We run visitor centres and trade-fair stands, and clients keep asking for a host that people stop and look at. I want a life-size female presenter android: armoured suit, bare face and hands, black bob. She stands at ease on a floor plate with one leg set out to the side, and she never has to walk. She talks, looks at people, smiles, frowns and gestures, with 48 driven axes in waist, arms, hands, neck and face. We'd build 30 a year. Aim for €25,000 each in parts and shop work.

Her eyes should sit between 1.45 and 1.8 m up, so that she meets adults' eyes. Without turning her body she has to follow a visitor 70° to either side. She should bow by at least 12°, and hold a 300 g microphone at arm's length with the arm level. Shows last eight hours, indoors.

She stands free, because we can't fix anything to hall floors. Her base has to fit a round podium 700 mm across, and the whole thing may weigh 75 kg at most, because two people move it. Our cabinet gives her 24 V and 600 W, and holds the speech computer and the stop button. That button must cut every drive even if one thing in the stop circuit has failed, and she mustn't drop her arms or fold at the waist when it does. Visitors will touch her, so hosts must be able to change a worn face or hand on site.

**Design reasoning**

**What she has to hold up**

1. **The hard case is both arms level during a full bow.** I estimate an arm at 2.8 kg: 1.5 upper arm, 0.9 forearm, 0.4 hand. With the microphone, the moment at the shoulder is (1.5 × 0.12 + 0.9 × 0.36 + 0.4 × 0.56 + 0.3 × 0.555) × 9.81 = 8.8 N m. Everything above the waist is about 15.6 kg, centred some 0.27 m up when the arms are level. At 15° of lean that gives 15.6 × 9.81 × 0.27 × sin 15° = 11 N m. With both arms out, the waist needs 29 N m.

**Standing on two thin legs**

2. **The legs are fixed.** Walking isn't asked for, and driven legs would cost money and mass. Each leg is a 40 × 3 mm steel tube inside its armour, welded to a 10 mm plate at each end. A single central post would be simpler, but it would show between feet set 437 mm apart.

3. **The floor plate is 600 mm across and 15 mm thick.** The outer boot's edge lies about 280 mm from its centre, so it can't be much smaller. It weighs π × 0.3² × 0.015 × 7,850 = 33 kg, and the whole android 64 kg. At 690 mm and the same thickness it would weigh 44 kg, and use up the whole 75 kg.

4. **She tips at about 117 N at the shoulder.** The weight acts some 265 mm from the nearest edge: 64 × 9.81 × 0.265 / 1.42. If the left tube took that push alone, its worst section would be the lower 22 mm cable hole, with a modulus of about 1,600 mm³: 117 × 946 / 1,600 = 69 MPa. S235 yields at 235. 117 N is a firm shove, and a lean or an outstretched arm lowers it, so the floor plate has four countersunk holes near its rim, for M8 screws into the podium.

**A waist that bows without a big motor**

5. **Two drives share pitch and roll.** With a drive on each axis, the pitch drive alone would need 29 N m, and the 60 mm modules give 15. So the chest hangs on a cross with four 608 bearings, and two modules side by side work 30 mm cranks and rods against the yaw platform. Together they pitch the chest; against each other they roll it. At full bow the rods' lever shrinks from 50 to about 40 mm. Each rod then carries 29 / (2 × 0.04) = 363 N, and each module 363 × 0.03 = 10.9 N m. Both have power-off brakes.

6. **The frame is 6061 plate, milled.** Two 8 mm chest plates stand 40 mm apart on three pillars, whose 12 mm spigots line up the bearings. Dowels do the same for the pillow blocks.

**Arms and hands**

7. **Drives get smaller toward the hand.**

| Axis | Needs, N m | Rated, N m |
|---|---|---|
| Shoulder pitch, roll | 8.8 | 15 |
| Upper-arm twist, elbow | 3.3 | 5, 6 |
| Wrist | 0.5 | 1 |

8. **The shoulder bracket is 7075.** Its 24 × 8 mm neck works in torsion. A visitor who jerks a raised hand down with 100 N, faster than the geared motor can yield, puts in 55 N m: 55,000 / (0.267 × 24 × 8²) = 134 MPa, too near the shear yield of 6061, about 160. The gears feel that jerk too: 55 N m against a peak of 34 at the shoulder, and 32 against 11 at the elbow. Their makers must state a shock limit that covers it, or slipping clutches have to be added.

9. **The finger motors sit in the palm.** In the forearm they would have more room, but their cords would cross the wrist. A cord 5 mm off its axis is pulled 3 mm by 35° of flexion, so the fingers would curl. Each motor has a two-groove drum that takes in one cord as it lets out the other. A knuckle gets 0.07 × 4.6 / 3.25 × 0.8 = 0.08 N m, or 1 N at a fingertip 76 mm away.

**A face that moves and comes off**

10. **Cords pull the skin.** Eyes and lids fill the space behind the upper face, so ten micro servos stand in a rack above them. Their cords run in PTFE liners to anchors moulded into a silicone mask. Seven more servos move eyes and lids through links. Each horn in the rack takes in about 10 mm of cord; whether that reads as a smile or a frown must be tried on a cast mask.

11. **The neck nods and tilts on two bus servos.** They give 2 × 1.3 × 19 / 16 = 3.1 N m. A 2.2 kg head leaning 40° needs about 1 N m, plus what the skin takes. Neck yaw and forearm twist use a cheaper 36 mm servo, with a thin 6805 bearing for the side load.

12. **The mask snaps on with ten nylon studs.** The gloves pull on, and their edges tuck 8 mm into the cuffs.

**Cables and the stop**

13. **Power and data climb inside the left leg,** then pass through the hollow yaw drive. At the shoulder a 5 mm harness lies in a loop between two clips, which pays out as the arm rises. Four thin leads run through the neck's hollow yaw servo, since they twist more easily than one thick one.

14. **Two relays in series cut all drives,** each on its own contact of the button. The waist brakes close. The arm drives have no brakes, which saves mass and money; relays in the shoulder, twist and elbow drives short the motor windings, so the arms sink slowly.

**Making 30 a year**

- Armour: 45 different shells, printed in PA12, mostly with 3 mm walls, and painted. Moulds at €4,000 each would add 45 × 4,000 / 30 = €6,000 to each of the first year's androids. Printing also allows ribs and undercuts.
- Skull, hands and eye mechanism: printed PA12, with pivots and bearing seats reamed or drilled in jigs. Teeth: printed resin.
- Plates, brackets and crosses: milled aluminium, anodised; the wrist crosses are brass.
- Hubs, housings, pillars, rods and discs: turned.
- Floor plate, foot and hip plates: laser-cut steel. Columns: sawn and welded in a jig.
- Face, neck and hands: moulded silicone.
- Bought: 14 joint modules and swivel servos, 7 bus servos, 17 micro servos, 10 finger motors, bearings, ball links, converters, eyes and wig.

**Putting her together**

1. Weld the legs, bolt them to the floor plate from below, then add the pelvis plate and yaw drive.
2. Fit platform, cross and chest frame, then the waist rods.
3. Screw on the leg armour and the boards.
4. Build each arm on the bench, glove included, and bolt it on at the shoulder bracket.
5. Fit neck and head, snap on the mask, tie its cords to the servo horns, and close the back of the skull.
6. Fit the chest armour, then tape on the wig.
7. On site, screw the floor plate to the middle of the ballasted podium.

To change a face, peel off the wig, take two screws out of the skull's back, untie the cords and unsnap the mask.

**Check against the brief**

| Target | Verdict |
|---|---|
| 48 axes | Met: 3 waist, 14 arms, 10 fingers, 3 neck, 18 face |
| Eyes at 1.45 to 1.8 m | Met on a podium up to 180 mm high: 1.62 m above its top |
| Follow to 70° | Met: neck 50° + eyes 30° = 80° |
| Bow 12° | Met: 15° |
| 300 g, arm level | Met in the joints. Four fingertips press with 4 N, and friction of 0.5 needs 3 N; grip to be tested |
| Eight-hour shows | To be tested; drives are sized on rated torque |
| Free-standing, 700 mm podium | Size met: 600 mm, nothing fixed to the hall floor. Missed against a hard shove: the floor plate has its screw holes, but the podium needs ballast, and the left tube strengthening |
| 75 kg | Met: 64 kg, of which 31 is estimated |
| 24 V, 600 W | Met: the controller holds the sum to 25 A. The converters can take 11 of it; whether the joint modules can run a show on the rest has to be worked out |
| Stop despite one fault | Met by two relays; the arms' sinking speed and the waist brakes' hold are to be tested |
| Face and hands changed on site | Hands met. The face comes off with one screwdriver, but a new one has ten cords to thread and tie; whether hosts manage that is to be tested |
| Visitors touch her | Missed: the waist's gaps can trap a finger, and the arms can strike or pinch |
| 30 a year | Not shown: no moulds except for the silicone, but the shop hours have to be added up |
| €25,000 | Not costed; parts and shop work must be priced before release. Printed shells, fixed legs, brakeless arms and small neck servos serve it |

Two needs are missed, and must be met before release, since visitors will touch her. The first is to withstand a hard shove, for which I take 300 N at the shoulder. The podium can be 180 mm high before her eyes pass 1.8 m, and its edge lies 50 mm outside her floor plate's. At full bow with both arms out it then needs (300 × 1.60 + 29 − 64 × 9.81 × 0.315) / (9.81 × 0.35) = 91 kg of ballast. I'd fix 120 kg in its middle, as six steel weights carried in separately. The left tube, if it took all this alone, would see (300 × 946 + 29,000) / 1,600 = 196 MPa. The hole's edge sees at least twice that, past the yield of 235, so the tube needs a thicker wall or a welded collar there. The buyer has to agree to the drilling and the ballast, and a push test must prove the podium and the left tube.

The second is the waist, which is open at sides and back, and its gaps can trap a finger. A padded bellows from pelvis to chest must close them, which will cost the waist drives some torque and cooling air. Its folds, its fixing at both rims, that torque and a new way for the air have to be worked out, for 30° of yaw, 15° of bow and 10° of roll. The model has no podium, strengthened left tube or bellows. Her moving arms can still strike or pinch a visitor, and that is open as well: limits on their force and speed, and covers for the gaps at shoulders and elbows, have to be worked out before release. An attendant must also stay within reach of the stop button during shows, which the buyer has yet to agree to.

design.py (build123d, millimetres) builds the pieces and their assembly, and ends with product, the parts list, where each made piece names the folder of its shop programs. Its other words: bodies: what moves as one, the first standing still; joins: how the copies of a body hold; joints: a tree, each at 0 in the pose drawn; loops: pins that close a linkage; couples: gears, screws, belts and cables; cables: drawn only; order: each copy with the way it comes from, and how far; show: about six seconds of the product at work; limbs: a latch, tab or flap that bends as part of its piece; yearly: how many are made in a year; spec: the ratings, loads, sizes and flows of such a product; drives: what moves each axis; tools: tool points with their payload. Part 1 of 5:

FILE: design.py
"""Presenter android: an armoured figure on a floor plate, with 48 driven axes in waist, arms, hands, neck and face."""
import math
from contextlib import contextmanager
from functools import cache

from build123d import *


# ---------------------------------------------------------------- sizes
LEFT, RIGHT = 1, -1  # the robot faces -y, and its left is +x
SIDES = {LEFT: "left", RIGHT: "right"}
WALL, SKIN, SEAM = 3, 2, 1.5  # armour; silicone; gap between panels
GROOVE_W, GROOVE_DEPTH = 2, 1.2  # seam lines in the armour
CLEAR = {2: 2.4, 3: 3.4, 4: 4.5, 6: 6.6, 8: 9, 2.2: 2.6, 2.9: 3.4, 3.5: 4}  # clearance holes
SPOTFACE = {3: 6, 4: 8, 2.2: 4.8, 2.9: 6.2, 3.5: 7.5}
LEAD_IN, COUNTERSINK, EDGE_THREAD = 0.5, 18, 10  # ISO 10642 M8; depth of M4 in an edge
PIN_HOLE, PIVOT_HOLE = 1.95, 2.05  # for pins of 2, and for what turns on them in eyes and fingers
FORK_HOLE = 1.9  # the fingers' pins stay tight in their nylon forks even if the drill cuts 0.06 large
BEARING_PRESS, JOURNAL_PLAY, SPIGOT_PLAY, SPIGOT_H = 0.02, 0.01, 0.03, 2  # seats to N7, journals to g6, spigots to f7
PITCH = {2: 0.4, 3: 0.5, 4: 0.7, 6: 1, 8: 1.25}
PILOT = {2.2: 1.7, 2.9: 2.3, 3.5: 2.8}  # for tapping screws in nylon

# Stand and legs, in the frame of the stance
STANCE_TURN, PELVIS_TILT = -15, 5
FLOOR_D, FLOOR_T, FLOOR_AT = 600, 15, (62, -36)
FLOOR_CHAMFER = 0.5  # breaks both edges of the rim
PODIUM_SCREWS = [(x, y) for x in (-135, 135) for y in (-234, 234)]  # M8 from above, clear of the boots and the cables
FOOT_AT = {LEFT: (286, 62), RIGHT: (-138, -44)}
LEG_DROP = {LEFT: 28, RIGHT: 12}  # the leg that is set out carries its knee lower
HIP_X, PELVIS_Z, PELVIS_T = 88, 1000, 12
COLUMN_D, COLUMN_WALL, FLANGE_T = 40, 3, 10
SOLE_BOLTS = [(0, 0), *((x, y) for x in (-13, 13) for y in (-42, -76))]  # the first lies inside the column
HIP_FLANGE, HIP_BOLTS = 70, [(x, y) for x in (-24, 24) for y in (-24, 24)]
HARNESS_Z, HARNESS_OUT, HARNESS_D, GROMMET_L = 474, 955, 22, 7.5  # where the harness enters and leaves the left column
INLET_Z, INLET_T, CALF_WINDOW = 424, 5, [(-24, -4), (28, -4), (22, -80), (-16, -80)]  # the base's connectors, and the way to them
INLETS = {"Power": (20, (14, 37), 46, 8), "Data": (12, (-13, 34), 40, 5.5)}  # thread, place, length of the plug, its cable
BOOT_TOP, SHIN_TOP, THIGH_LOW, DISC_Z, HIP_TOP = 225, 600, 618, 985, 1122
LEG_CLAMPS = {"boot": (95, 200), "shin": (345, 535), "knee": (608,), "thigh": (715, 860)}
CLAMP_X, CLAMP_T = 25, 8
LAND, NOTCH_W = 1.2, 5  # a wall that runs out at a slant ends this thick; the notch that ends it so beside a heel's screw
# height; reach from the column outward, inward, forward and back; fullness in front and behind
SHIN = [(BOOT_TOP, 34, 32, 36, 35, 2.1, 2.3), (285, 35, 31, 34, 36, 1.9, 2.3), (340, 43, 32, 35, 43, 1.9, 2.3), (400, 58, 36, 42, 59, 1.8, 2.3), (455, 66, 42, 51, 68, 1.8, 2.3), (515, 62, 46, 60, 62, 1.8, 2.3), (565, 56, 47, 71, 54, 1.8, 2.4), (SHIN_TOP + 4, 54, 47, 77, 50, 1.8, 2.4)]
SHIN_SHIELD = [(10, -81, -46), (24, -81, -20), (24, -79, -3), (12, -66, -52), (31, -58, -22), (31, -58, -3)]  # from the top of the shin
SHIN_KEEL = (400, 40)  # under the shield two creases run together: height, and reach from the column
THIGH = [(THIGH_LOW - 4, 53, 46, 52, 50, 2.4, 2.4), (670, 54, 48, 58, 53, 2.3, 2.4), (730, 62, 52, 68, 59, 2.2, 2.3), (800, 74, 60, 80, 69, 2.2, 2.2), (860, 81, 66, 88, 78, 2.2, 2.2), (920, 81, 69, 92, 88, 2.3, 2.2), (980, 76, 70, 88, 93, 2.4, 2.2), (1040, 63, 68, 80, 85, 2.5, 2.4), (1095, 47, 66, 68, 69, 2.6, 2.5), (HIP_TOP + 4, 36, 64, 60, 60, 2.6, 2.5)]
KNEE = [(575, 40, 37, 42, 40, 2.8, 2.8), (620, 43, 39, 43, 42, 3, 3), (690, 42, 39, 44, 42, 2.8, 2.8)]
BOOT = [(FLOOR_T + 1, 37, 37, 136, 31, 1.9, 3.4), (24, 39, 39, 134, 31, 1.9, 3.4), (42, 38, 38, 110, 31, 2, 2.8), (70, 36, 36, 84, 36, 2.1, 2.5), (105, 36, 35, 60, 43, 2.1, 2.3), (145, 37, 35, 44, 41, 2.2, 2.3), (185, 34, 33, 38, 36, 2.2, 2.3), (BOOT_TOP - 1, 34, 32, 36, 35, 2.1, 2.3)]
HIP_DISC_D, HIP_DISC_AT, HIP_DISC_TURN = 48, (61, -101), 22
TOE_CAP = [(-94, 78), (-75, 54), (-69, 34), (-77, 12)]  # its seam, from the side
THIGH_SEAM, THIGH_SEAM_Z = [(-60, 135), (-66, 80), (-59, 15), (-36, -45), (4, -74)], 800  # on the inner side
KNEE_SEAM = [(-24, -58), (-27, -105), (-36, -160)]  # branches off it
CHANNEL_W, ANKLE_Z = 9, 150  # the sunk band down both sides of a leg, and where it ends
ANKLE_SEAM, HEEL_SEAM = [(-62, ANKLE_Z + 6), (-30, ANKLE_Z - 2), (10, ANKLE_Z)], [(-34, 42), (4, 86), (54, 122)]  # from the side
THIGH_TOP = [(-30, -112), (36, -100), (68, -62), (95, -14)]  # its inner edge, from the front
GROIN = [(-30, -122), (41, -109), (76, -67), (100, -24), (93, -13), (26, -88), (-30, -88)]
HIP_DISC_T, HIP_DISC_BEVEL, HIP_DISC_THREAD = 13, 3, 8
HIP_LUGS, HIP_LUG_T = [(118, -42), (118, 42)], 10
PELVIS_LUGS = [(40, -44), (40, 44)]

# Joint modules: length, output flange, its bolt circle, screw and count, its pilot, the case's bolt circle and screw, the hollow shaft, the case's pilot
MODULE = {60: (56, 48, 40, 4, 6, 26, 48, 4, 18, 26), 46: (44, 34, 26, 3, 4, 16, 36, 3, 10, 16), 36: (38, 25, 18, 3, 4, 13, 26, 3, 10, 16)}
PLUG, PLUG_GRIP, SOCKET_Z = (12, 6, 5, 7), 0.04, 7  # a module's plug: width, thickness, length in and out of its socket; its grip there; the socket's height on the barrel
HOOD_L, HOOD_WAY = 8, 4  # the harness runs across a loop-through plug, this high over the barrel
ARM_HARNESS, CLIP_REACH, CLIP_W, CLIP_WALL, CLIP_THREAD = 5, 11, 6, 1, 7.5
ROLL_CLIP, CHEST_CLIP = 22.5, (12, -60)  # the clips at both ends of the shoulder's loop: on the arm bracket's rim, and inside the shoulder plate
NECK_LEADS = {"neck": (3, 5.8), "6 V": (4, 1.5), "jaw": (2.5, -2.5), "USB": (3.5, -6.3)}  # each lead's diameter, and its place across a clamp
SHAFT_LANES = {"neck": (2.2, -1.5), "6 V": (1.1, 2), "jaw": (-0.9, -2.4), "USB": (-2.5, 0.8)}  # and in the neck's hollow shaft
HUB_SLEEVE = (9, 10.06, 14)  # lines the hubs of neck and forearms, where the leads twist: bore, outside and length
CLAMP_SCREWS, CLAMP_W, CLAMP_H, CLAMP_LUG, CLAMP_GRIP = [(-12, 0), (12, 0)], 7, 5.5, 3.5, 0.2
# Servos: length, width, depth under the tabs, height of the horn's face, tab thickness, shaft to the near end, screw
SERVO = {"standard": (40, 20, 26, 14, 2.5, 10, 2.9), "mini": (30, 12, 17, 10, 1.5, 6, 2.2), "micro": (23, 12, 13, 9, 1.5, 6, 2.2)}
HORN = {"standard": ((16,), 3), "mini": ((0, 8, 11), 2), "long": ((14,), 2), "short": ((8,), 2)}  # radii of the holes, their thread, or their pin in the micro servos' long and short horns
INSERT = {"Neck": (3, 10, 10), "Wrist": (2, 8, 7.5)}  # heat-set, for the screws of the ball links: thread, length and boss
BEARING = {"608": (8, 12.5, 22, 7), "684": (4, 5.6, 9, 4), "6805": (25, 28.8, 37, 7)}  # bore, inner ring, outside, width
SWIVEL_D, SWIVEL_H, SWIVEL_PCD, HUB_H, HUB_PCD, CUFF_SCREW_Z = 50, 47, 43.5, 17, 32, 22  # bearing unit of neck and forearms
SWIVEL_RIB, SWIVEL_NOSE, HUB_COLLAR, HUB_D, HUB_FLANGE = (34, 9), 5, 28, 40, 6  # the rib centres the housing on the servo's nose
SWIVEL_LEAD, SWIVEL_GLAND, SWIVEL_WAY = 13, (4.5, 3), 6.5  # the servo's lead leaves its rear face on this radius, through a hole in the plate
HUB_JOURNAL, HUB_SEAT = SWIVEL_H - MODULE[36][0] + 0.5, 10  # the collar stands clear of the bearing, so the hub floats along it

# Waist and chest
YAW_Z = PELVIS_Z + PELVIS_T + MODULE[60][0]
PLATFORM_T, WAIST_Z, PLATE_T = 12, 1140, 8
CROSS_X, CROSS_Y, CROSS_T, PILLOW_X, PILLOW_BOLT = 22, 18, 16, 24, 14
PILLOW_FOOT, PILLOW_DOWEL, DOWEL, DOWEL_PLAY = 26, 21.5, (3, 20), 0.02  # two dowels locate each pillow block: this tight in the platform, this free in the block
CROSS_BOSS, BOSS_CHAMFER = 2, 0.3  # a boss on each arm of a cross lies at its bearing's inner ring
CROSSES = {"Waist": (9, CROSS_T, 11.5, 0.15, 1, 12.5), "Neck": (5, 10, 5.5, 0.1, 0, 6)}  # half width of an arm, thickness, boss, its play, the axle's seat under the arm's end, thread depth
FRAME_Y, FRAME_X, FRAME_TOP = 20, 72, 1406
WAIST_MOTOR, CRANK_R, ROD_Y, ROD_END = (36, 1235), 30, 50, 30
ROD_D, ROD_STUD, ROD_ENGAGED, ROD_RELIEF = 10, 20, 10, 4.6  # M6 at both ends
PILLAR_D, PILLAR_PILOT, PILLAR_THREAD, PILLARS = 16, 12, 12, [(-62, 1280), (62, 1280), (0, 1180)]  # their spigots line up the chest plates
CHEEK_X, CHEEK_DROP, CHEEK_BOLTS, DECK_BOLT, LEAD_SLOT = 28, 88, (1342, 1376), 22, 16
BAFFLE_Y, BAFFLE_POSTS, SPEAKER_AT, SPEAKER_D = -92, [(x, z) for x in (-20, 20) for z in (1296, 1334)], (50, 1318), 40
INSERT_SCREWS = [(0, 1294), (0, 1336)]
BACK_POSTS = [(-52, 1304), (52, 1304), (-14, 1388), (14, 1388)]
BELT_SCREW, PANEL_SCREW_Z, ABDOMEN_LUG = (60, 1202), 1304, (22, -50)
COLLAR_SCREWS, COLLAR_SEAT = [(66, 34), (80, 34)], 1459
NECK_TAB = (72, 28, 40)  # outer end, front and back
POWER_BOARD, POWER_HOLES, POWER_Z = (84, 84), (48, 56), 1308
# middles of the power board's sockets, seen from behind
POWER_SOCKETS = {"supply": (0, -34), "stop button": (-25, -37), "controller": (27, -37), "waist yaw": (5.5, 23.5), "waist left": (-36, -16.5), "waist right": (36, -16.5),
                 "left arm": (-36, -2.5), "right arm": (36, -2.5), "6 V converter": (-36, 11.5), "12 V converter": (36, 11.5)}
CAN_SOCKETS = {name: (9.5 * (k - 2.5), 37.5) for k, name in enumerate(("waist left", "left arm", "controller", "waist yaw", "right arm", "waist right"))}
FUSE_BOARD, FUSE_HOLES, FUSE_Z = (72, 40), (24, 16), 1390
# middles of the fuse board's sockets, seen from the front
FUSE_SOCKETS = {"converter": (0, -13.5), "controller": (0, 14), "left arm": (31.5, -11), "right arm": (-31.5, -11), "neck": (31.5, 5), "jaw": (-31.5, 5), "neck yaw": (0, 0), "left fan": (29, 16), "right fan": (-29, 16)}
CONTROLLER, CONTROLLER_HOLES, CONTROLLER_Z, STANDOFF = (66, 50), (58, 42), 1235, 8
CONVERTER_Z, CONVERTER_HOLES = 1294, 68
FAN_AT, FAN_Y, FAN_HOLES = (42, 1358), 82, 32
ARMHOLE_X, ARMHOLE_R = 88, 42
# half rings of the chest, from the breastbone round to the spine; the armour is creased along the second and the third
CHEST = [[(0, -110, 1215), (42, -104, 1215), (72, -76, 1215), (88, -36, 1215), (93, 10, 1215), (76, 74, 1215), (0, 86, 1215)],
         [(0, -133, 1277), (48, -127, 1278), (91, -101, 1292), (112, -56, 1280), (114, 5, 1275), (86, 82, 1275), (0, 96, 1275)],
         [(0, -141, 1342), (48, -136, 1338), (93, -115, 1334), (125, -60, 1352), (125, 5, 1352), (95, 85, 1352), (0, 100, 1352)],
         [(0, -112, 1384), (45, -109, 1383), (84, -90, 1383), (112, -48, 1394), (118, 5, 1400), (93, 79, 1400), (0, 95, 1400)],
         [(0, -65, 1422), (38, -63, 1425), (72, -53, 1429), (100, -33, 1437), (110, 5, 1442), (88, 64, 1442), (0, 80, 1442)],
         [(0, -22, 1474), (26, -21, 1474), (52, -16, 1474), (80, -4, 1474), (94, 16, 1474), (68, 48, 1474), (0, 60, 1474)]]
OVAL = [(0, 1280), (56, 1280), (80, 1286), (92, 1298), (84, 1322), (62, 1343), (36, 1351), (0, 1353)]
BREASTPLATE = [(0, 1228), (46, 1230), (96, 1277), (130, 1282), (130, 1366), (103, 1384), (95, 1412), (95, 1443), (58, 1444), (40, 1436), (27, 1421), (0, 1421)]
GRILLE_PITCH, GRILLE_HOLE = 8, 5
CHEST_LIP = [(0, 1229), (38, 1231), (66, 1284), (0, 1284)]
CHEST_SEAM, BELT_HOLES = [(86, 1299), (102, 1292), (124, 1284)], [(68, 1215), (73, 1215), (71, 1210)]
RIB_VENT, RIB_VENT_Z = (52, 5), 1208
PANEL_FLARE = [(108, 42, 1296), (114, -14, 1294), (107, -20, 1256), (104, 10, 1250), (100, 42, 1265), (121, -6, 1264), (120, 12, 1260), (116, 36, 1270)]  # the faceted lower corner of a side panel
PANEL_SEAM = [(-24, 1356), (-32, 1318), (-44, 1286), (-30, 1256)]  # from the side
COLLAR_FIELD = [(68, -19), (98, -15), (72, 14)]  # sunk, from the top
SHIELD_FIELD = [(0, 1121), (17, 1121), (22, 1127), (17, 1153), (0, 1153)]  # sunk into the abdomen's shield

# Arms
SHOULDER, UPPER_ARM, FOREARM = (166, 0, 1420), 235, 250
SHOULDER_REACH, ROLL_CHEEK, TWIST_DROP, FOREARM_FOOT, LINK_T, FOOT_T = 74, 30, 49, 36, 5, 6
ARM_SEAM, CUFF_END = 96, 105
ARM_SCREW_X, DELTOID_SCREW_Z, BICEPS_SCREW_Z = 28, -78, -112
UPPER_LINK = UPPER_ARM - TWIST_DROP - MODULE[46][0]
RIB_X, RIB_SCREWS = -14, (122, 168)
CAP_SCREWS, DELTOID_SCREW = [(0, 24), (24, 0)], (0, -24)
# shoulder pitch and roll, upper-arm twist, elbow, forearm twist
ARM_POSE = {LEFT: (-5, 15, 2, 89, 62), RIGHT: (1, 15, 31, 91, 55)}
WRIST_POSE = 15
WRIST_RANGE = [-35 - WRIST_POSE, 35 - WRIST_POSE]
# height over the shoulder or elbow; across; fore and aft; fullness
DELTOID = [(1 - ARM_SEAM, -36, 36, -39, 39, 2.6), (-70, -37, 38, -41, 41, 3), (-40, -37, 40, -43, 43, 3.6), (-5, -38, 41, -44, 44, 3.8), (26, -36, 38, -43, 43, 3.8)]
BICEPS = [(-204, -32, 32, -31, 33, 2.7), (-175, -33, 33, -35, 35, 2.6), (-135, -35, 35, -38, 38, 2.5), (-ARM_SEAM, -36, 36, -39, 39, 2.6)]
CUFF_RING = 6
CUFF = [(CUFF_RING - CUFF_END, -33.8, 33.8, -34, 34, 2.1), (-70, -33.8, 33.8, -33.5, 35, 2.3), (-30, -33, 33, -31, 37, 2.6), (18, -27, 27, -28, 38, 3)]
# height over the wrist; palm side to back; thumb side to little finger; fullness
FOREARM_SKIN = [(14, -19, 19.5, -25.5, 25.5, 2.5), (40, -20, 20, -25, 25, 2.4), (80, -24.5, 23, -27, 27, 2.4), (120, -28.5, 27, -30, 30, 2.3), (153, -29, 29, -30, 30, 2.2)]
PALM_SKIN = [(-104, -7.5, 5, -31, 26, 2.6), (-99, -10.5, 8.5, -36, 33, 3), (-90, -12.5, 11.5, -40, 39, 3.2), (-74, -14, 13, -41, 40, 3.1), (-48, -17, 15, -39, 38, 2.8), (-24, -19, 17, -33, 33, 2.6), (-6, -19, 19, -27.5, 27.5, 2.5)]
FRAME_END = FOREARM - FOREARM_FOOT - MODULE[36][0] - HUB_H
WRIST_SERVO, WRIST_STUD, WRIST_CROSS = (-3, 6.5, 110), (11, 11), 11
FORMER_SPLIT, FORMER_SCREWS, BULKHEAD_Z, LEAD_WAY = 3, (31, 93), FOREARM - CUFF_END, 11
HAND_BOARD, HAND_HOLES, HAND_BOARD_AT, BOARD_T = (30, 50), [(-4, 21.5), (0, -21.5)], (-9, 61), 1.6  # drives the five fingers, from the forearm
# middles of its sockets, seen from the back of the forearm
HAND_BUS, HAND_SOCKETS = (7.3, 14.5), {"ring": (-9.9, -13), "index": (0, -13), "middle": (9.9, -13), "little": (-8.5, -20), "thumb": (8.5, -20)}
FINGER_LEAD, WRIST_WAY = 1.6, (-4, 12, 9, 6)  # a finger motor's lead; the two slots where the leads leave the forearm: x, y, length and width
WRIST_LANES = {"ring": -15.1, "little": -13.4, "index": 13.4, "middle": 15.1, "thumb": 16.8}  # where each lead passes the wrist's axis
BONES, CURL_RANGE = {"Long bone": 36, "Middle bone": 22, "Tip bone": 18}, 70
# the fork's ball; thickness and width of the tongue; from the pin to the shoulder, and to the tendons; the pin's length
KNUCKLE, FINGER_JOINT = (12.6, 6, 9.6, 6.9, 4.6, 12), (10.6, 4.6, 8, 5.9, 3.6, 10)
# knuckle, splay, curl of each joint, the motor's height and the place of its drum
FINGERS = {"index": ((0, -28, -88), 6, 9, (-45.5, -26)), "middle": ((0, -9.3, -91), 1, 14, (-68.5, -10.5)), "ring": ((0, 9.3, -89), -4, 18, (-57, 10.5)),
           "little": ((0, 27.5, -83), -9, 20, (-34, 24)), "thumb": ((-7, -35, -35), 42, 11, (-22.5, -7))}
N20, N20_ENDS, POCKET_PLAY = (12, 10), (3.5, 12.5, 27.5, 33), 0.2  # a finger's gearmotor; from its drum to the gearbox, the can, the encoder and its end
TENDON_SEATS = {-1: (-2.6, 7, 2.7), 1: (0.9, 3.6, 2.9)}  # in the tip bone: where each tendon points at the fingertip, how far in its seat lies, and the bore beyond it
FERRULE, TENSIONER = (2.3, 2.5), (0.35, 2.5, 9, 10, 7)  # a tendon's end; the spring under one of them: wire, outside, coils, free and fitted length
CORD_D, LINER_D, LINER_HOLE = 0.5, 1.6, 2  # braided Vectran cord, which does not creep, in PTFE tube, in hands and face
TENDON_HOLE, TENDON_EYE, TENDON_BYPASS, STEM = 1.4, 10, 7.2, 14
DRUM = {-1: (3, -1.1), 1: (1.9, 1.1)}  # radius and place of the grooves for the tendons that curl (palm side) and straighten
FINGER_R, THUMB_R = (8.6, 8.2, 7.5, 7.2), (13, 9.6, 8.2)
PALM_SPLIT, PALM_TOP, PALM_LOW, PALM_SCREWS = 6, -16.5, -76.5, [(-16, -34), (-18, -69), (17, -57)]
ON_COVER, KNUCKLE_BAR = ("middle", "ring"), (18.5, -75, -80.5)  # these hang on a bar of the cover, so that every pin has a straight way in

# Neck and head, from the neck's cross
NECK_Z, NECK_POSE = 1550, 20
NECK_BASE = FRAME_TOP + PLATE_T + MODULE[36][0] + HUB_H - NECK_Z
NECK_CROSS, NECK_EAR, NECK_SERVO, NECK_STUD = 9, 10, (10.5, 7, -58), (16.5, 19)
BRIDGE_Y, BRIDGE_Z, NECK_WAY = (-26, -19.5), (-60, -50), 15  # carries the neck's clamp in front of the servos; the leads' way under them
CHEST_CLAMP_Z, HEAD_CLAMP = 1338, (-32.5, 24)
EYE_X, EYE_Y, EYE_Z, EYE_R, LID_GAP, LID_T = 33, -65, 70, 13, 0.5, 1.2
HEAD_DECK, JAW_AXIS, JAW_X, JAW_RANGE = 26, (0, 14), 48, [0, 20]
LID_SERVO_Y, LID_SERVO_Z, LID_X, LID_LEVER = -22, {"upper": 73, "lower": 35}, 22.5, 17
LIDS = {"upper": (22, 118, 112, 28, (6.8, 13.8)), "lower": (-24, -103, -97, 13, (9, 16))}  # angles of edge, back and lever; the horn's lean; where its two hubs begin
LID_HUB, LID_PRONG, SPINDLE, EYE_PLATE = 2, (11.2, 13.6), 36, 1.2  # the hubs lie on both sides of a prong; the eyes' levers lie under the spindle's line
LID_HORN, SPINDLE_NUT, LOCK_WINDOW = {"upper": "long", "lower": "short"}, (-5, -7, 0), (5.8, 1.8)
TEETH_Z, LASH = (7, -9), [(21, 69), (26, 74.5), (35, 76.5), (43, 75), (50, 72.5), (45, 77.5), (35, 79), (25, 76.5)]
GAZE_SERVO, GAZE_X, GAZE_PIN, EYE_SERVO_Y, EYE_LEVER, EYE_FORK = (-33, 100), 3.3, (-47, 75), -30, 7, (3.4, 6.6)
RACK_Z, RACK_PITCH, RACK_ROWS, RACK_POSTS = 122, 15, (-8, 28), (44, 14)
RACK_POST_D, RACK_PLAY = 9, 0.8  # the play in the rack's two sockets takes up what the prints differ in length
SERVO_BOARD, SERVO_HOLES, SERVO_BOARD_AT = (66, 66), (58, 58), (36, 63)
# middles of the servo board's sockets, seen from behind
SERVO_SOCKETS = [(5.6 * k - 22.9, y) for y, count in ((26, 9), (-26, 8)) for k in range(count)]
HEAD_SOCKETS = {"6 V": (-26, -9), "bus": (-29, 7.5), "jaw": (-23, 7.5), "USB": (28.5, 0), "left camera": (21.5, 5.5), "right camera": (21.5, -5.5)}
SKULL_SPLIT, SKULL_LUGS, SKULL_SCREWS, FACE_SKIN = 12, (28, -37), (40, 60), 2.5
# height; half width; face; back; fullness in front
HEAD = [(-37, 12, -73, -46, 2), (-32, 22, -80, -16, 1.9), (-22, 37, -83, 30, 1.9), (-8, 51, -84, 54, 2), (10, 61, -85, 62, 2.15), (32, 67, -84, 72, 2.35), (55, 70, -83, 82, 2.6), (80, 70, -83, 88, 2.7),
        (105, 69, -82, 89, 2.5), (130, 64, -75, 83, 2.3), (152, 52, -59, 69, 2.1), (168, 35, -37, 48, 2), (177, 11, -8, 20, 2)]
# across and height; spread across, below and above; rise
HOLLOWS = [(24, 72, 15, 13, 12, -4), (0, 74, 9, 9, 9, -1)]
FEATURES = [(0, 33, 8, 6.5, 16, 17), (0, 56, 6.5, 16, 16, 4), (11, 29, 5, 4.5, 6, 6), (0, 13, 17, 12, 10, 3.5), (5, 4.5, 9, 3, 4, 5), (0, -5.5, 13, 5, 3.4, 8.5), (0, -15, 12, 3.5, 3.5, -0.6), (0, -26, 13, 8, 7, 3),
            (22, -1, 4, 4, 4, -1.2), (38, 38, 19, 22, 15, 4.5), (34, 70, 14, 11, 11, 8), (34, 92, 20, 6, 9, 2)]
FACE_STEPS = (2.6, 5.2, 8, 11, 14, 17.5, 21.5, 26, 31, 37, 44, 52, 62, 74)  # degrees from the nose
FACE_ANGLES = (*range(100, 200, 20), *(270 - a for a in FACE_STEPS[::-1]), 270, *(270 + a for a in FACE_STEPS), *range(0, 100, 20))
EYE_OPENING, MOUTH = [(20, 68), (26, 74.5), (35, 76.5), (43, 75), (47.5, 71.5), (42, 65.5), (33, 64), (25, 65.5)], (19, 0.8)
NECK = [(1410, 76, -62, 60, 3.2), (1430, 72, -52, 58, 3.2), (1444, 59, -45, 54, 2.9), (1456, 51, -42, 51, 2.4), (1484, 47, -41, 49, 2.1), (1510, 45, -42, 48, 2.1), (1540, 45, -42, 48, 2.1)]
WIG = [(-60, 99, -72, 96, 2.3), (-30, 98, -76, 100, 2.3), (10, 93, -82, 101, 2.3), (60, 86, -91, 101, 2.4), (95, 82, -94, 98, 2.35), (130, 74, -88, 91, 2.25), (158, 57, -69, 76, 2.1), (177, 39, -44, 55, 2), (186, 16, -14, 26, 2), (188, 5, -1, 11, 2)]
FRINGE = [(0, 86), (40, 85), (56, 82), (63, 62), (63, 20), (56, -15), (52, -70), (0, -70)]
MASK_STUDS, CHIN_STUDS = [(26, 114), (28, 142), (20, 42), (50, 41)], [(11.5, -16.5)]  # across and height
PAD_D, PAD_T, PAD_PLAY, STUD_BOSS = 11, 3.5, 0.2, 14  # a stud's pad in the mask, which lies in a recess of the skull or jaw
STUD_FLANGE, STUD_D, STUD_GRIP, STUD_BARB, STUD_SLIT = (9, 1.4, 2.2), 3.6, 3.5, (4.6, 2), 1.2  # the flange's diameter and depths in its pad
# where each cord is anchored in the mask, and the guide that it is drawn toward
ANCHORS = {"inner brow": ((14, 95), (11, 108)), "outer brow": ((44, 95), (44, 108)), "smile": ((31, 14), (39, 25)), "frown": ((25, -11), (30, -18.5))}  # 17 mm of free skin lie between the last two
LIP_ANCHORS = {"upper lip": ((0, 6), (0, 19)), "lower lip": ((0, -6), (0, -19))}
ANCHOR_D, ANCHOR_FLANGE, ANCHOR_STEM, ANCHOR_EYE, CORD_EYE, ANCHOR_SLOT = 8, (0.8, 1.6), (3, 2.5), 1.1, 1, 7  # heights from the mask's inside
WIRE_HOLE, GUIDE_R, GUIDE_DEPTH, GUIDE_W, WIRE_SWING = 1.2, 6, 4.6, 5, 80
COMBS, COMB_T, WIRE_AT = (-19.2, 17.1), 3.2, (7, 10)  # backs of the liners' stops; a cord beside and over its servo's seat


# ---------------------------------------------------------------- features
X, Y, Z = Vector(1, 0, 0), Vector(0, 1, 0), Vector(0, 0, 1)
CUT, KEEP = Mode.SUBTRACT, Mode.INTERSECT
UNDER = Rot(180, 0, 0)
UPRIGHT = (Align.CENTER, Align.CENTER, Align.MIN)


def seat(point, out=Z, ahead=None):
    """A place whose z points out of the work; its y points ahead."""
    return Plane(point, z_dir=out, x_dir=Vector(ahead).cross(Vector(out)) if ahead is not None else None).location


def spot(frame, *point):
    return (frame * Pos(*point)).position


def way(frame, direction):
    return spot(frame, *direction) - frame.position


def handed(place, side):
    """The place on the left, or its mirror image on the right."""
    p = Plane(place)
    flip = lambda v: Vector(side * v.X, v.Y, v.Z)
    return Plane(flip(p.origin), x_dir=flip(p.x_dir) * side, z_dir=flip(p.z_dir)).location


def circle_of(pcd, count, start=45):
    return [Rot(0, 0, start + 360 * k / count) * Pos(pcd / 2, 0) for k in range(count)]


def output_bolts(size):
    return circle_of(MODULE[size][2], MODULE[size][4], 30 if MODULE[size][4] == 6 else 45)


def case_bolts(size):
    return circle_of(MODULE[size][6], 4)


def corners(width, height):
    return [(x * width / 2, y * height / 2) for x in (-1, 1) for y in (-1, 1)]


def on(frame, places):
    return [frame * (p if isinstance(p, Location) else Pos(*p)) for p in places]


def both_halves(half):
    """An outline from its +x half."""
    return [*half, *((-x, y) for x, y in half[::-1] if x)]


def block(xs, ys, zs, mode=Mode.ADD):
    with Locations((min(xs), min(ys), min(zs))):
        Box(*(max(s) - min(s) for s in (xs, ys, zs)), align=Align.MIN, mode=mode)


def bosses(places, d, low, high, mode=Mode.ADD):
    with Locations(*(p * Pos(0, 0, low) for p in places)):
        Cylinder(d / 2, high - low, align=UPRIGHT, mode=mode)


def holes(places, d, depth, above=0):
    bosses(places, d, -depth, above, CUT)


def screw_holes(places, d, grip, above=0):
    """Clearance holes under the screws' heads, counterbored through what stands above them."""
    holes(places, CLEAR[d], grip)
    if above:
        holes(places, SPOTFACE[d], 0, above)


def lead_in(place, d):
    with Locations(place * Pos(0, 0, -LEAD_IN)):
        Cone(d / 2, d / 2 + LEAD_IN, LEAD_IN, align=UPRIGHT, mode=CUT)


def pilot_bore(place, size, depth, case=False):
    """For the spigot of a joint module's output or case, which comes in from above."""
    d = MODULE[size][9 if case else 5]
    holes([place], d, depth)
    lead_in(place, d)


def tapped(places, d, depth):
    """Blind threads, drilled three pitches deeper."""
    holes(places, d, depth)
    holes(places, d - PITCH[d], depth + 3 * PITCH[d])


def outline(points, radius=0, smooth=False):
    with BuildSketch(mode=Mode.PRIVATE) as sketch:
        with BuildLine():
            Spline(*points, periodic=True) if smooth else Polyline(*points, close=True)
        make_face()
        if radius:
            fillet(sketch.vertices(), radius)
    return sketch.sketch_local


VIEWS = {"front": (Plane.XZ, Y), "side": (Plane.YZ, X), "top": (Plane.XY, Z)}


def slab(view, points, low, high, mode=Mode.ADD, radius=0, smooth=False):
    """An outline seen from the "front" (x, z), the "side" (y, z) or the "top" (x, y), extruded from low to high."""
    plane, along = VIEWS[view]
    return extrude(Pos(along * low) * (plane * outline(points, radius, smooth)), high - low, dir=along, mode=mode)


def groove(view, points, span, floor, frame=Pos()):
    """A seam line along a curve in that view, cut down to the skin of the body floor."""
    plane, along = VIEWS[view]
    with BuildSketch(mode=Mode.PRIVATE) as line:
        with BuildLine():
            Spline(*points)
        trace(line_width=GROOVE_W)
    add(frame * extrude(Pos(along * min(span)) * (plane * line.sketch_local), max(span) - min(span), dir=along, mode=Mode.PRIVATE) - floor, mode=CUT)


def turned(points, mode=Mode.ADD):
    """A profile of radii and heights, revolved about z."""
    revolve(Plane.XZ * outline(points), Axis.Z, mode=mode)


def eased(rows, count):
    """Rows at even steps, on curves that pass through the given ones and never overshoot them."""
    steps = [math.hypot(b[0] - a[0], max(abs(v - u) for u, v in zip(a[1:], b[1:]))) for a, b in zip(rows, rows[1:])]
    rates = [[(v - u) / h for u, v in zip(a, b)] for a, b, h in zip(rows, rows[1:], steps)]
    slopes = [rates[0], *([2 * p * q / (p + q) if p * q > 0 else 0 for p, q in zip(a, b)] for a, b in zip(rates, rates[1:])), rates[-1]]
    out = []
    for i in range(count):
        s, k = i * sum(steps) / (count - 1), 0
        while k < len(steps) - 1 and s > steps[k]:
            s, k = s - steps[k], k + 1
        t, h = s / steps[k], steps[k]
        out.append([(1 + 2 * t) * (1 - t) ** 2 * a + t * (1 - t) ** 2 * h * p + t * t * (3 - 2 * t) * b + t * t * (t - 1) * h * q for a, b, p, q in zip(rows[k], rows[k + 1], slopes[k], slopes[k + 1])])
    return out


def ring(z, x0, x1, y0, y1, front, back=None, angles=tuple(52.5 + 15 * k for k in range(24))):
    """Points round a section; fullness 2 is an ellipse, 4 nearly square."""
    points = []
    for angle in angles:
        c, s = math.cos(math.radians(angle)), math.sin(math.radians(angle))
        n = front if s < 0 or back is None else back
        r = (abs(c) ** n + abs(s) ** n) ** (-1 / n)
        points.append(Vector((x0 + x1 + (x1 - x0) * r * c) / 2, (y0 + y1 + (y1 - y0) * r * s) / 2, z))
    return points


def inset(rings, wall, past=(0, 0)):
    """The same rings a wall further in; the first and the last run on past the ends."""
    out = []
    for k, points in enumerate(rings):
        below, above = rings[max(k - 1, 0)], rings[min(k + 1, len(rings) - 1)]
        up = sum((b - a for a, b in zip(below, above)), Vector()).normalized()
        shift = up * (-past[0] if k == 0 else past[1] if k == len(rings) - 1 else 0)
        axis = sum((a.cross(b) for a, b in zip(points, [*points[1:], points[0]])), Vector()).normalized()
        axis = Z if abs(axis.Z) > 0.99 else axis
        new = []
        for i, p in enumerate(points):
            along = points[(i + 1) % len(points)] - points[i - 1]
            flat, normal = along.cross(axis).normalized(), along.cross(above[i] - below[i]).normalized()
            new.append(p - flat * (wall / max(abs(flat.dot(normal)), 0.8 if shift.length and min(past) < 0 else 0.4)) + shift)
        out.append(new)
    return out


def section(points):
    """A closed outline of three splines; in a face they meet behind the cheeks."""
    n, edges = len(points), []
    meets = (0, 5, n - 6, n) if n == len(FACE_ANGLES) else (0, n // 3, 2 * n // 3, n)
    for first, last in zip(meets, meets[1:]):
        run = [points[k % n] for k in range(first, last + 1)]
        ends = [((points[(k + 1) % n] - points[k - 1]) * 8 - (points[(k + 2) % n] - points[k - 2])) / 12 for k in (first % n, last % n)]
        edges.append(Edge.make_spline(run, ends, parameters=list(range(len(run))), scale=False))
    return Wire(edges)


def sculpted(rings, creases=()):
    """A smooth body through rings, with a crease along those that are named."""
    wires = [section(r) for r in rings]
    if not creases:
        return Solid.make_loft(wires)
    ends = [0, *creases, len(rings) - 1]
    faces = [f for a, b in zip(ends, ends[1:]) for f in Shell.make_loft(wires[a:b + 1]).faces()]
    return Solid(Shell([*faces, Face(wires[0]), Face(wires[-1])])).fix()


def faceted(points, wall=0, open_toward=()):
    """The convex body round the points; with a wall, the room inside it."""
    with BuildPart(mode=Mode.PRIVATE) as body:
        ConvexPolyhedron([tuple(p) for p in points])
    if not wall:
        return body.part
    room = Solid.make_box(4000, 4000, 4000, Plane((-2000, -2000, -2000)))
    for face in body.faces():
        normal = face.normal_at()
        depth = -1 if any(normal.dot(d) > 0.98 for d in open_toward) else wall
        room = room.split(Plane(face.center() - normal * depth, z_dir=normal), Keep.BOTTOM)
    return room


def paired(points, axis=0):
    """Points and their mirror images."""
    return [*points, *(tuple(-v if k == axis else v for k, v in enumerate(p)) for p in points if p[axis])]


def right_hand(left):
    with BuildPart() as piece:
        add(left.mirror(Plane.YZ))
    return piece.part


# ---------------------------------------------------------------- bought parts
def headed(d, length, head_d, head_h, key=0, rounding=0):
    with BuildPart() as screw:
        bosses([Pos()], head_d, 0, head_h)
        if rounding:
            fillet(screw.edges().sort_by(Axis.Z)[-1], rounding)
        bosses([Pos()], d, -length, 0)
        if key:
            with BuildSketch(Plane.XY.offset(head_h)):
                RegularPolygon(key / 2, 6, major_radius=False)
            extrude(amount=-head_h / 2, mode=CUT)
    return screw.part


def make_cap_screw(d, length):
    head, key = {2: (3.8, 1.5), 3: (5.5, 2.5), 4: (7, 3), 6: (10, 5), 8: (13, 6)}[d]
    return headed(d, length, head, d, key)


def make_button_screw(d, length):
    head, height, key = {3: (5.7, 1.65, 2), 4: (7.6, 2.2, 2.5)}[d]
    return headed(d, length, head, height, key, height * 0.8)


def make_tapping_screw(d, length):
    head, height = {2.2: (4.2, 1.8), 2.9: (5.5, 2.4)}[d]
    with BuildPart() as screw:
        turned([(0, -length), (d / 8, -length), (d / 2, 0.8 * d - length), (d / 2, 0), (head / 2, 0), (head / 2, height * 0.55), (head / 3, height), (0, height)])
    return screw.part


def make_countersunk_screw(d, length):
    with BuildPart() as screw:
        turned([(0, -length), (d / 2, -length), (d / 2, -0.62 * d), (1.12 * d, 0), (0, 0)])
    return screw.part


def make_set_screw():
    with BuildPart() as screw:
        bosses([Pos()], 2, -8, 0)
    return screw.part


def make_nut(d, flats, height):
    with BuildPart() as nut:
        with BuildSketch():
            RegularPolygon(flats / 2, 6, major_radius=False)
            Circle(d / 2, mode=CUT)
        extrude(amount=height)
    return nut.part


def make_dowel(d, length):
    with BuildPart() as pin:
        bosses([Pos()], d, 0, length)
        chamfer(pin.edges().filter_by(GeomType.CIRCLE), d / 10)
    return pin.part


def make_headed_pin(length):
    return headed(2, length, 3.6, 0.8)


AXLE = {"Waist": (8, 10, 6, 11, 13, 5.5), "Neck": (4, 6, 3, 5, 5.5, 3), "Wrist": (3, 5, 2, 3, 5, 2)}  # shoulder, thread and head: diameter and length


def make_axle(joint):
    d, length, thread, thread_length, head_d, head_h = AXLE[joint]
    with BuildPart() as axle:
        add(headed(d, length, head_d, head_h, d / 2))
        bosses([Pos()], thread, -length - thread_length, -length)
    return axle.part


def thread(place, d, depth, male=False):
    return {"male": male, "d": d, "pitch": PITCH[d], "from": tuple(place.position), "to": tuple(spot(place, 0, 0, -depth))}


def axle_thread(joint):
    return [thread(Pos(0, 0, -AXLE[joint][1]), *AXLE[joint][2:4], True)]


def make_insert(joint):
    d, length, _ = INSERT[joint]
    with BuildPart() as insert:
        turned([(d / 2, 0), (d / 2 + 0.5, 0), (d / 2 + 0.5, -length), (d / 2, -length)])
    return insert.part


def insert_holes(places, joint):
    holes(places, INSERT[joint][0] + 1, INSERT[joint][1] + 1)


def make_ring(bore, d, height):
    with BuildPart() as piece:
        turned([(bore / 2, 0), (d / 2, 0), (d / 2, height), (bore / 2, height)])
    return piece.part


def make_bearing_ring(name, outer):
    bore, inner, d, width = BEARING[name]
    return make_ring(inner + 0.3, d, width) if outer else make_ring(bore, inner, width)


MODULES = {"Yaw": (60, "joint module 60, hollow shaft: 24 V 100 W brushless motor, 80:1 strain wave gear, crossed roller bearing, absolute encoder, CAN driver", 480),
           "Waist": (60, "joint module 60: 24 V 100 W brushless motor, 100:1 strain wave gear, power-off brake, absolute encoder, CAN driver", 520),
           "Shoulder": (60, "joint module 60, hollow shaft: 24 V 80 W brushless motor, 100:1 strain wave gear, crossed roller bearing, two magnetic encoders, CAN driver with a normally closed relay that shorts the windings", 450),
           "Arm": (46, "joint module 46, hollow shaft: 24 V 30 W brushless motor, 100:1 gear, two ball bearings, 12-bit magnetic encoder, CAN driver with a normally closed relay that shorts the windings", 230),
           "Swivel": (36, "bus servo 36, hollow shaft: 12 V 10 W motor, 250:1 gear, magnetic encoder, RS-485, flying lead from its rear face", 100)}


def module_socket(size):
    return seat((size / 2, 0, SOCKET_Z), X, Z)


def plug_body(place, low, high, mode=Mode.ADD, tight=0):
    """Two corners are cut off, so that it goes in one way only."""
    x, y = (PLUG[0] + tight) / 2, (PLUG[1] + tight) / 2
    extrude(place * Pos(0, 0, low) * outline([(-x, -y), (x - 2, -y), (x, 2 - y), (x, y - 2), (x - 2, y), (-x, y)]), high - low, dir=way(place, Z), mode=mode)


def make_module_plug():
    with BuildPart() as plug:
        plug_body(Pos(), -PLUG[2], PLUG[3], tight=PLUG_GRIP)
    return plug.part


def make_through_plug():
    """The harness runs on to the next module through its hood, along the barrel's rim."""
    with BuildPart() as plug:
        plug_body(Pos(), -PLUG[2], 0.5, tight=PLUG_GRIP)
        block((-PLUG[0] / 2, PLUG[0] / 2), (-HOOD_L / 2, HOOD_L / 2), (0.5, HOOD_L - 0.5))
        holes([seat((0, 0, HOOD_WAY), X)], ARM_HARNESS, PLUG[0], PLUG[0])
    return plug.part


def make_cable_clip():
    """Its tab lies on z = 0, round the screw; the harness runs along y."""
    middle = seat((CLIP_REACH, 0, ARM_HARNESS / 2 + CLIP_WALL), Y)
    with BuildPart() as clip:
        block((-CLIP_W / 2, CLIP_REACH), (-CLIP_W / 2, CLIP_W / 2), (0, 2 * CLIP_WALL))
        bosses([middle], ARM_HARNESS + 2 * CLIP_WALL - 0.1, -CLIP_W / 2, CLIP_W / 2)
        holes([middle], ARM_HARNESS, CLIP_W, CLIP_W)
        holes([Pos(0, 0, 2 * CLIP_WALL)], 3.2, 2 * CLIP_WALL)
    return clip.part


def make_module_case(size):
    """Stands on its rear face."""
    length, flange, _, _, _, _, _, screw, bore, pilot = MODULE[size]
    r, front, spigot, nose = size / 2, length - 3, (pilot - SPIGOT_PLAY) / 2, (SWIVEL_RIB[0] - SPIGOT_PLAY) / 2
    shoulder = [(r, front - SWIVEL_NOSE), (nose, front - SWIVEL_NOSE), (nose, front - LEAD_IN), (nose - LEAD_IN, front)] if size == 36 else [(r, front - 1), (r - 1, front)]
    with BuildPart() as case:
        turned([(bore / 2, -SPIGOT_H), (spigot, -SPIGOT_H), (spigot, 0), (r - 1, 0), (r, 1), (r, 12), (r - 0.6, 12.5), (r, 13), *shoulder, (flange / 2 + 0.05, front), (flange / 2 + 0.05, front - 7), (bore / 2, front - 7)])
        holes(on(UNDER, case_bolts(size)), screw, 9)
        if size > 36:
            plug_body(module_socket(size), -PLUG[2], 1, CUT)
        else:
            bosses([Pos(SWIVEL_LEAD, 0)], SWIVEL_GLAND[0], -SWIVEL_GLAND[1], 0)
    return case.part


def make_module_output(size):
    """Its face is at z = 0."""
    _, flange, _, screw, _, pilot, _, _, bore, _ = MODULE[size]
    with BuildPart() as output:
        bosses([Pos()], flange, -9.9, 0)
        bosses([Pos()], pilot - SPIGOT_PLAY, 0, SPIGOT_H)
        holes([Pos()], bore, 10, SPIGOT_H)
        holes(output_bolts(size), screw, 8)
    return output.part


def module_case(kind):
    size, name, grams = MODULES[kind]
    return {"bought": name, "material": "aluminium 6061-T6", "finish": "black paint", "grams": grams * 0.8, "threads": [thread(p, MODULE[size][7], 9) for p in on(UNDER, case_bolts(size))]}


def module_output(kind):
    size, name, grams = MODULES[kind]
    return {"bought": name, "material": "alloy steel 42CrMo4", "finish": "blackened steel", "grams": grams * 0.2, "threads": [thread(p, MODULE[size][3], 8) for p in output_bolts(size)]}


SERVOS = {"standard": "bus servo 40 x 20, 12 V 12 W, 250:1, 1.3 N m rated, 3 N m peak, magnetic encoder, RS-485", "mini": "bus servo 30 x 12, 12 V 5 W, 250:1, 0.6 N m rated, 1.2 N m peak, magnetic encoder, RS-485",
          "micro": "metal gear micro servo 23 x 12, 6 V 2 W, 0.15 N m rated, 0.4 N m peak, potentiometer, lead with PH plug"}
HORN_T, STANDARD_TABS = {"standard": 5, "mini": 3, "micro": 2.5}, (10, 48)


def servo_tabs(size):
    """The seats of its screws. A servo lies on its tabs at z = 0, shaft up, its length along y."""
    length, _, _, _, tab, near, screw = SERVO[size]
    if size == "standard":
        return on(Pos(0, length / 2 - near, tab), corners(*STANDARD_TABS))
    return [Pos(0, y, tab) for y in (-near - screw - 0.2, length - near + screw + 0.2)]


def make_servo(size):
    length, width, depth, face, tab, near, screw = SERVO[size]
    top, xs = face - HORN_T[size] - 0.5, (-width / 2, width / 2)
    with BuildPart() as servo:
        block(xs, (-near, length - near), (-depth, top - 2))
        block(xs, (servo_tabs(size)[0].position.Y - screw, servo_tabs(size)[-1].position.Y + screw), (0, tab))
        bosses([Pos()], width - 1, top - 2, top)
        holes([Pos(0, 0, top)], 4.9, 4)
        holes(servo_tabs(size), screw + 0.2, tab)
    return servo.part


def make_horn(size, horn):
    """The output shaft with its arm along y; the arm's face is at z = 0."""
    (*_, reach), d = HORN[horn]
    with BuildPart() as output:
        with BuildSketch():
            Circle(3.5)
            with Locations((0, reach / 2)):
                SlotCenterToCenter(reach, d + 3, rotation=90)
        extrude(amount=-HORN_T[size])
        bosses([Pos()], 4.8, -HORN_T[size] - 4.4, -1)
        holes([Pos(0, r) for r in HORN[horn][0]], PIN_HOLE if size == "micro" else d, HORN_T[size] + 1)
    return output.part


def servo_horn(size, horn):
    threads = [thread(Pos(0, r), HORN[horn][1], HORN_T[size]) for r in HORN[horn][0] if size != "micro"]
    return {"bought": SERVOS[size], "material": "aluminium 7075-T6", "finish": "aluminium", "grams": HORN_T[size] - 1.5, "threads": threads}


def servo_pockets(places, size):
    length, width, depth, _, tab, near, screw = SERVO[size]
    with Locations(*(p * Pos(0, length / 2 - near, -depth - 0.3) for p in places)):
        Box(width + 0.4, length + 0.4, depth + 1, align=UPRIGHT, mode=CUT)
    holes([p * t for p in places for t in servo_tabs(size)], PILOT[screw], tab + 3.2 * screw)


BALL = {"Waist": (12.7, 6.05, 8.6, 12, 20, 6.8), "Neck": (6.4, 3.05, 4.2, 7, 9.5, 2.6), "Wrist": (4.8, 2.05, 3.2, 5, 7.5, 2)}  # ball, bore, collar, length; its eye's diameter and width


def make_ball(joint):
    d, bore, collar, length, _, _ = BALL[joint]
    with BuildPart() as ball:
        Sphere(d / 2)
        bosses([Pos()], collar, -length / 2, length / 2)
        holes([Pos()], bore, length, length)
    return ball.part


def make_rod_end():
    d, _, _, _, eye, width = BALL["Waist"]
    shank = seat((0, ROD_END, 0), Y)
    with BuildPart() as end:
        bosses([Pos()], eye, -width / 2, width / 2)
        bosses([shank], 10, -16, 0)
        bosses([shank], 6.4, 8 - ROD_END, -15)
        Sphere(d / 2 + 0.03, mode=CUT)
        holes([shank], 6, 13)
    return end.part


def make_pushrod(joint, low, high):
    """Two eyes at right angles; the first lies flat at the origin, and the rod runs along y."""
    d, _, _, _, eye, width = BALL[joint]
    length = (high.position - low.position).length
    eyes = [Pos(), seat((0, length, 0), X)]
    with BuildPart() as rod:
        bosses(eyes, eye, -width / 2, width / 2)
        bosses([seat((0, 0, 0), Y)], width - 0.1, 0, length)
        bosses([seat((0, 0, 0), Y)], width + 1, eye, length - eye)  # the stiffening sleeve
        with Locations(*eyes):
            Sphere(d / 2 + 0.03, mode=CUT)
    return rod.part


FINGER_MOTOR = "N20 geared DC motor with magnetic encoder and two-groove tendon drum, 12 V 1.5 W, 298:1, 100 rpm, 0.07 N m rated, 0.25 N m peak, six-core lead with SH plug"


def make_finger_motor():
    (x, y), (nose, can, encoder, end) = (v / 2 for v in N20), N20_ENDS
    with BuildPart() as motor:
        bosses([Pos()], 2 * x, -encoder, -can)
        block((-x - 1, x + 1), (-y, y), (-end, 0), KEEP)
        for zs in ((-can, -nose), (-end, -encoder)):
            block((-x, x), (-y, y), zs)
        holes([Pos(0, 0, -nose)], 3.06, 5)
    return motor.part


def make_tendon_drum():
    grooves = [p for r, z in DRUM.values() for p in ((3.8, z - 0.85), (r, z - 0.85), (r, z + 0.85), (3.8, z + 0.85))]
    with BuildPart() as drum:
        turned([(0, -8.4), (1.5, -8.4), (1.5, -3.3), (3.8, -3.3), *grooves, (3.8, 2.8), (0, 2.8)])
        holes([seat((0, 0, z), Y) for _, z in DRUM.values()], CORD_EYE, 4, 4)  # each tendon is threaded through and knotted
    return drum.part


def make_ferrule():
    return make_ring(CORD_D, *FERRULE)


def make_tendon_spring():
    wire, outer, _, _, fitted = TENSIONER
    return make_ring(outer - 2 * wire, outer, fitted)

def make_grommet(hole, length, wall=1.5, rim=1):
    """Its rim lies on z = 0."""
    r = hole / 2
    with BuildPart() as grommet:
        turned([(r - wall, -length), (r - LEAD_IN, -length), (r, LEAD_IN - length), (r, 0), (r + rim, 0), (r + rim, rim), (r - wall + LEAD_IN, rim), (r - wall, rim - LEAD_IN)])
    return grommet.part


INLET_NOSE, INLET_SHANK = 12, 14


def make_inlet(kind):
    """A panel socket; its flange lies on z = 0."""
    d = INLETS[kind][0]
    with BuildPart() as inlet:
        bosses([Pos()], d, -INLET_SHANK, INLET_NOSE)
        bosses([Pos()], d + 4, 0, 2)
    return inlet.part


def make_inlet_plug(kind):
    d, _, length, lead = INLETS[kind]
    with BuildPart() as plug:
        turned([(d / 2, 3), (d / 2 + 2, 3), (d / 2 + 2, 16), (d / 2, 17), (d / 2, length - 14), (lead / 2 + 1.5, length), (0, length), (0, INLET_NOSE), (d / 2, INLET_NOSE)])
    return plug.part


def inlet_part(kind, what, grams, *threads):
    name = {"Power": "keyed round connector, 2 poles of 30 A and 4 for signals, M20 x 1", "Data": "Ethernet connector M12 x 1, X-coded"}[kind]
    spans = [{"male": male, "d": INLETS[kind][0], "pitch": 1, "from": (0, 0, high), "to": (0, 0, low)} for male, high, low in threads]
    return {"bought": f"{name}: {what}", "material": "PA6-GF30", "finish": "black plastic", "grams": grams, "threads": spans}


def make_speaker():
    r = SPEAKER_D / 2
    with BuildPart() as speaker:
        slab("top", [(-4, -r - 7), (4, -r - 7), (4, r + 7), (-4, r + 7)], 0, 1.5, radius=3)
        turned([(0, -18), (11, -18), (11, -9), (r - 2, -1), (r - 2, 0), (r, 0), (r, 3), (r - 2, 3), (0, 2)])
        screw_holes(on(Pos(0, 0, 1.5), SPEAKER_EARS), 2.2, 2)
    return speaker.part


def make_fan():
    with BuildPart() as fan:
        with BuildSketch():
            RectangleRounded(40, 40, 3)
            Circle(19, mode=CUT)
            Circle(9)
            with PolarLocations(14, 7):
                Rectangle(12, 4, rotation=20)
        extrude(amount=10)
        screw_holes(on(Pos(0, 0, 10), corners(FAN_HOLES, FAN_HOLES)), 2.9, 10)
    return fan.part


def make_converter():
    with BuildPart() as converter:
        block((-29, 29), (-18, 18), (0, 13))
        block((-38, 38), (-6, 6), (0, 2))
        screw_holes([Pos(side * CONVERTER_HOLES / 2, 0, 2) for side in SIDES], 3, 2)
    return converter.part


def make_controller():
    with BuildPart() as controller:
        with BuildSketch():
            RectangleRounded(*CONTROLLER, 3)
        extrude(amount=1.6)
        block((-12, 12), (-10, 10), (1.6, 9))  # heat sink
        block((-22, 22), (16, 24), (1.6, 10))  # sockets
        block((-22, 22), (-24, -16), (1.6, 10))
        holes(on(Pos(0, 0, 1.6), corners(*CONTROLLER_HOLES)), 3.2, 2)
    return controller.part


def make_standoff():
    with BuildPart() as standoff:
        with BuildSketch():
            RegularPolygon(2.75, 6, major_radius=False)
        extrude(amount=STANDOFF)
        bosses([Pos()], 3, -6, 0)
        holes([Pos(0, 0, STANDOFF)], 3, 6)
    return standoff.part


# ---------------------------------------------------------------- circuit boards
def make_board(size, screws, hole=3.2):
    with BuildPart() as board:
        with BuildSketch():
            Rectangle(*size)
            with Locations(*screws):
                Circle(hole / 2, mode=CUT)
        extrude(amount=BOARD_T)
    return board.part


# ---------------------------------------------------------------- stand, legs and pelvis
COLUMN_LOW, COLUMN_HIGH = FLOOR_T + FLANGE_T, PELVIS_Z - FLANGE_T
PELVIS = Pos(0, 0, DISC_Z) * Rot(0, PELVIS_TILT, 0)


def column_at(side, z):
    foot, hip = Vector(*FOOT_AT[side], COLUMN_LOW), Vector(side * HIP_X, 0, COLUMN_HIGH)
    return foot + (hip - foot) * ((z - COLUMN_LOW) / (COLUMN_HIGH - COLUMN_LOW))


def column_frame(side, z):
    """On the column's axis, z up along it and y to the back."""
    axis = (column_at(side, z + 1) - column_at(side, z)).normalized()
    return Plane(column_at(side, z), z_dir=axis, x_dir=Y.cross(axis)).location


def lowered(side, z):
    """A height of the straight leg, on either leg."""
    return z - LEG_DROP[side] * min(max(z - BOOT_TOP, 0) / (SHIN_TOP - BOOT_TOP), 1)


def leg_rings(side, rows, count):
    rings = []
    for z, outer, inner, front, back, *full in eased(rows, count):
        z = lowered(side, z)
        c = column_at(side, z)
        outer -= 11 * math.exp(-((z - 950) / 110) ** 2) * (side == LEFT)  # the hip stands upright over the leaning leg
        x0, x1 = sorted((c.X + side * outer, c.X - side * inner))
        rings.append(ring(z, x0, x1, c.Y - front, c.Y + back, *full))
    return rings


@cache
def leg_skin(side, part, wall=0):
    rows, count = {"boot": (BOOT, 14), "shin": (SHIN, 10), "knee": (KNEE, 4), "thigh": (THIGH, 12)}[part]
    rings = leg_rings(side, rows, count)
    return sculpted(inset(rings, wall, (1, 1)) if wall else rings)


def clamp_frames(side, part):
    return [column_frame(side, lowered(side, z)) for z in LEG_CLAMPS[part]]


def clamp_screws(side, part):
    """Two screws beside the column draw each pair of ribs together."""
    return [f * seat((x, 6, 0), Y) for f in clamp_frames(side, part) for x in (-CLAMP_X, CLAMP_X)]


def leg_half(side, part, back):
    """The front or back of a leg shell, with ribs that grip the column."""
    sign, frame = (1 if back else -1), column_frame(side, 500)
    with BuildPart(mode=Mode.PRIVATE) as room:
        add(leg_skin(side, part, WALL))
        for f in clamp_frames(side, part):
            add(f * Solid.make_box(240, 14, CLAMP_T, Plane((-120, -7 + 7 * sign, -CLAMP_T / 2))), mode=CUT)
            add(f * Solid.make_box(16, 240, CLAMP_T / 2, Plane((-8, -120, -CLAMP_T / 4))), mode=CUT)
            add(f * Solid.make_cylinder(COLUMN_D / 2 + 4, CLAMP_T - 1, Plane((0, 0, 0.5 - CLAMP_T / 2))), mode=CUT)
    with BuildPart(mode=Mode.PRIVATE) as half:
        add(leg_skin(side, part))
        add(room.part, mode=CUT)
        split(bisect_by=Plane(spot(frame, 0, sign * SEAM, 0), z_dir=way(frame, Y * sign)))
        holes([frame], COLUMN_D, 600, 600)
        if part != "knee":
            band = frame * Solid.make_box(300, CHANNEL_W, 1000, Plane((-150, -CHANNEL_W / 2, ANKLE_Z - 500)))
            add(band - leg_skin(side, part, GROOVE_DEPTH), mode=CUT)
        if back:
            screw_holes(clamp_screws(side, part), 2.9, 6, 110)
        else:
            holes(clamp_screws(side, part), PILOT[2.9], 19)
    return half.part


def leg_frame(side, z):
    return Pos(column_at(side, lowered(side, z)))


def make_floor_plate():
    with BuildPart() as plate:
        with BuildSketch():
            Circle(FLOOR_D / 2)
        extrude(amount=FLOOR_T)
        chamfer(plate.edges().filter_by(GeomType.CIRCLE), FLOOR_CHAMFER)
        with Locations(*sole_screws(), *on(Pos(0, 0, FLOOR_T), PODIUM_SCREWS)):
            CounterSinkHole(CLEAR[8] / 2, COUNTERSINK / 2, FLOOR_T, 90)
    return plate.part


def sole_screws():
    return [seat((FOOT_AT[s][0] + x - FLOOR_AT[0], FOOT_AT[s][1] + y - FLOOR_AT[1], 0), -Z) for s in SIDES for x, y in SOLE_BOLTS]


def make_sole_plate():
    with BuildPart() as sole:
        slab("top", both_halves([(24, 25), (25, -60), (21, -88)]), 0, FLANGE_T, radius=12)
        holes(on(Pos(0, 0, FLANGE_T), SOLE_BOLTS), 8, FLANGE_T)
    return sole.part


def make_hip_flange():
    with BuildPart() as flange:
        with BuildSketch():
            RectangleRounded(HIP_FLANGE, HIP_FLANGE, 10)
            Circle(14, mode=CUT)
            with Locations(*HIP_BOLTS):
                Circle(4, mode=CUT)
        extrude(amount=FLANGE_T)
    return flange.part


def make_leg_column(side):
    own = column_frame(side, COLUMN_LOW).inverse()
    with BuildPart() as column:
        with BuildSketch(Plane.XY.offset(-20)):
            Circle(COLUMN_D / 2)
            Circle(COLUMN_D / 2 - COLUMN_WALL, mode=CUT)
        extrude(amount=1060)
        split(bisect_by=Plane(own * Pos(0, 0, COLUMN_LOW)))
        split(bisect_by=Plane(own * Pos(0, 0, COLUMN_HIGH)), keep=Keep.BOTTOM)
        if side == LEFT:
            holes(on(own, harness_ports()), HARNESS_D, 0, COLUMN_D)
    return column.part


def harness_ports():
    return [column_frame(LEFT, HARNESS_Z) * seat((0, 0, 0), Y), column_frame(LEFT, HARNESS_OUT) * seat((0, 0, 0), -X)]


INLET_AT = column_frame(LEFT, INLET_Z)


def inlet_seats():
    return {kind: INLET_AT * Pos(*row[1]) * UNDER for kind, row in INLETS.items()}


def make_inlet_plate():
    with BuildPart() as plate:
        slab("top", [(-14, 4), (15, 4), (31, 33), (25, 54), (4, 54), (-25, 42), (-25, 26)], 0, INLET_T, radius=5)
        holes([Pos(0, 0, INLET_T)], COLUMN_D, INLET_T)
        for d, place, _, _ in INLETS.values():
            holes([Pos(*place, INLET_T)], d + 0.3, INLET_T)
    return plate.part
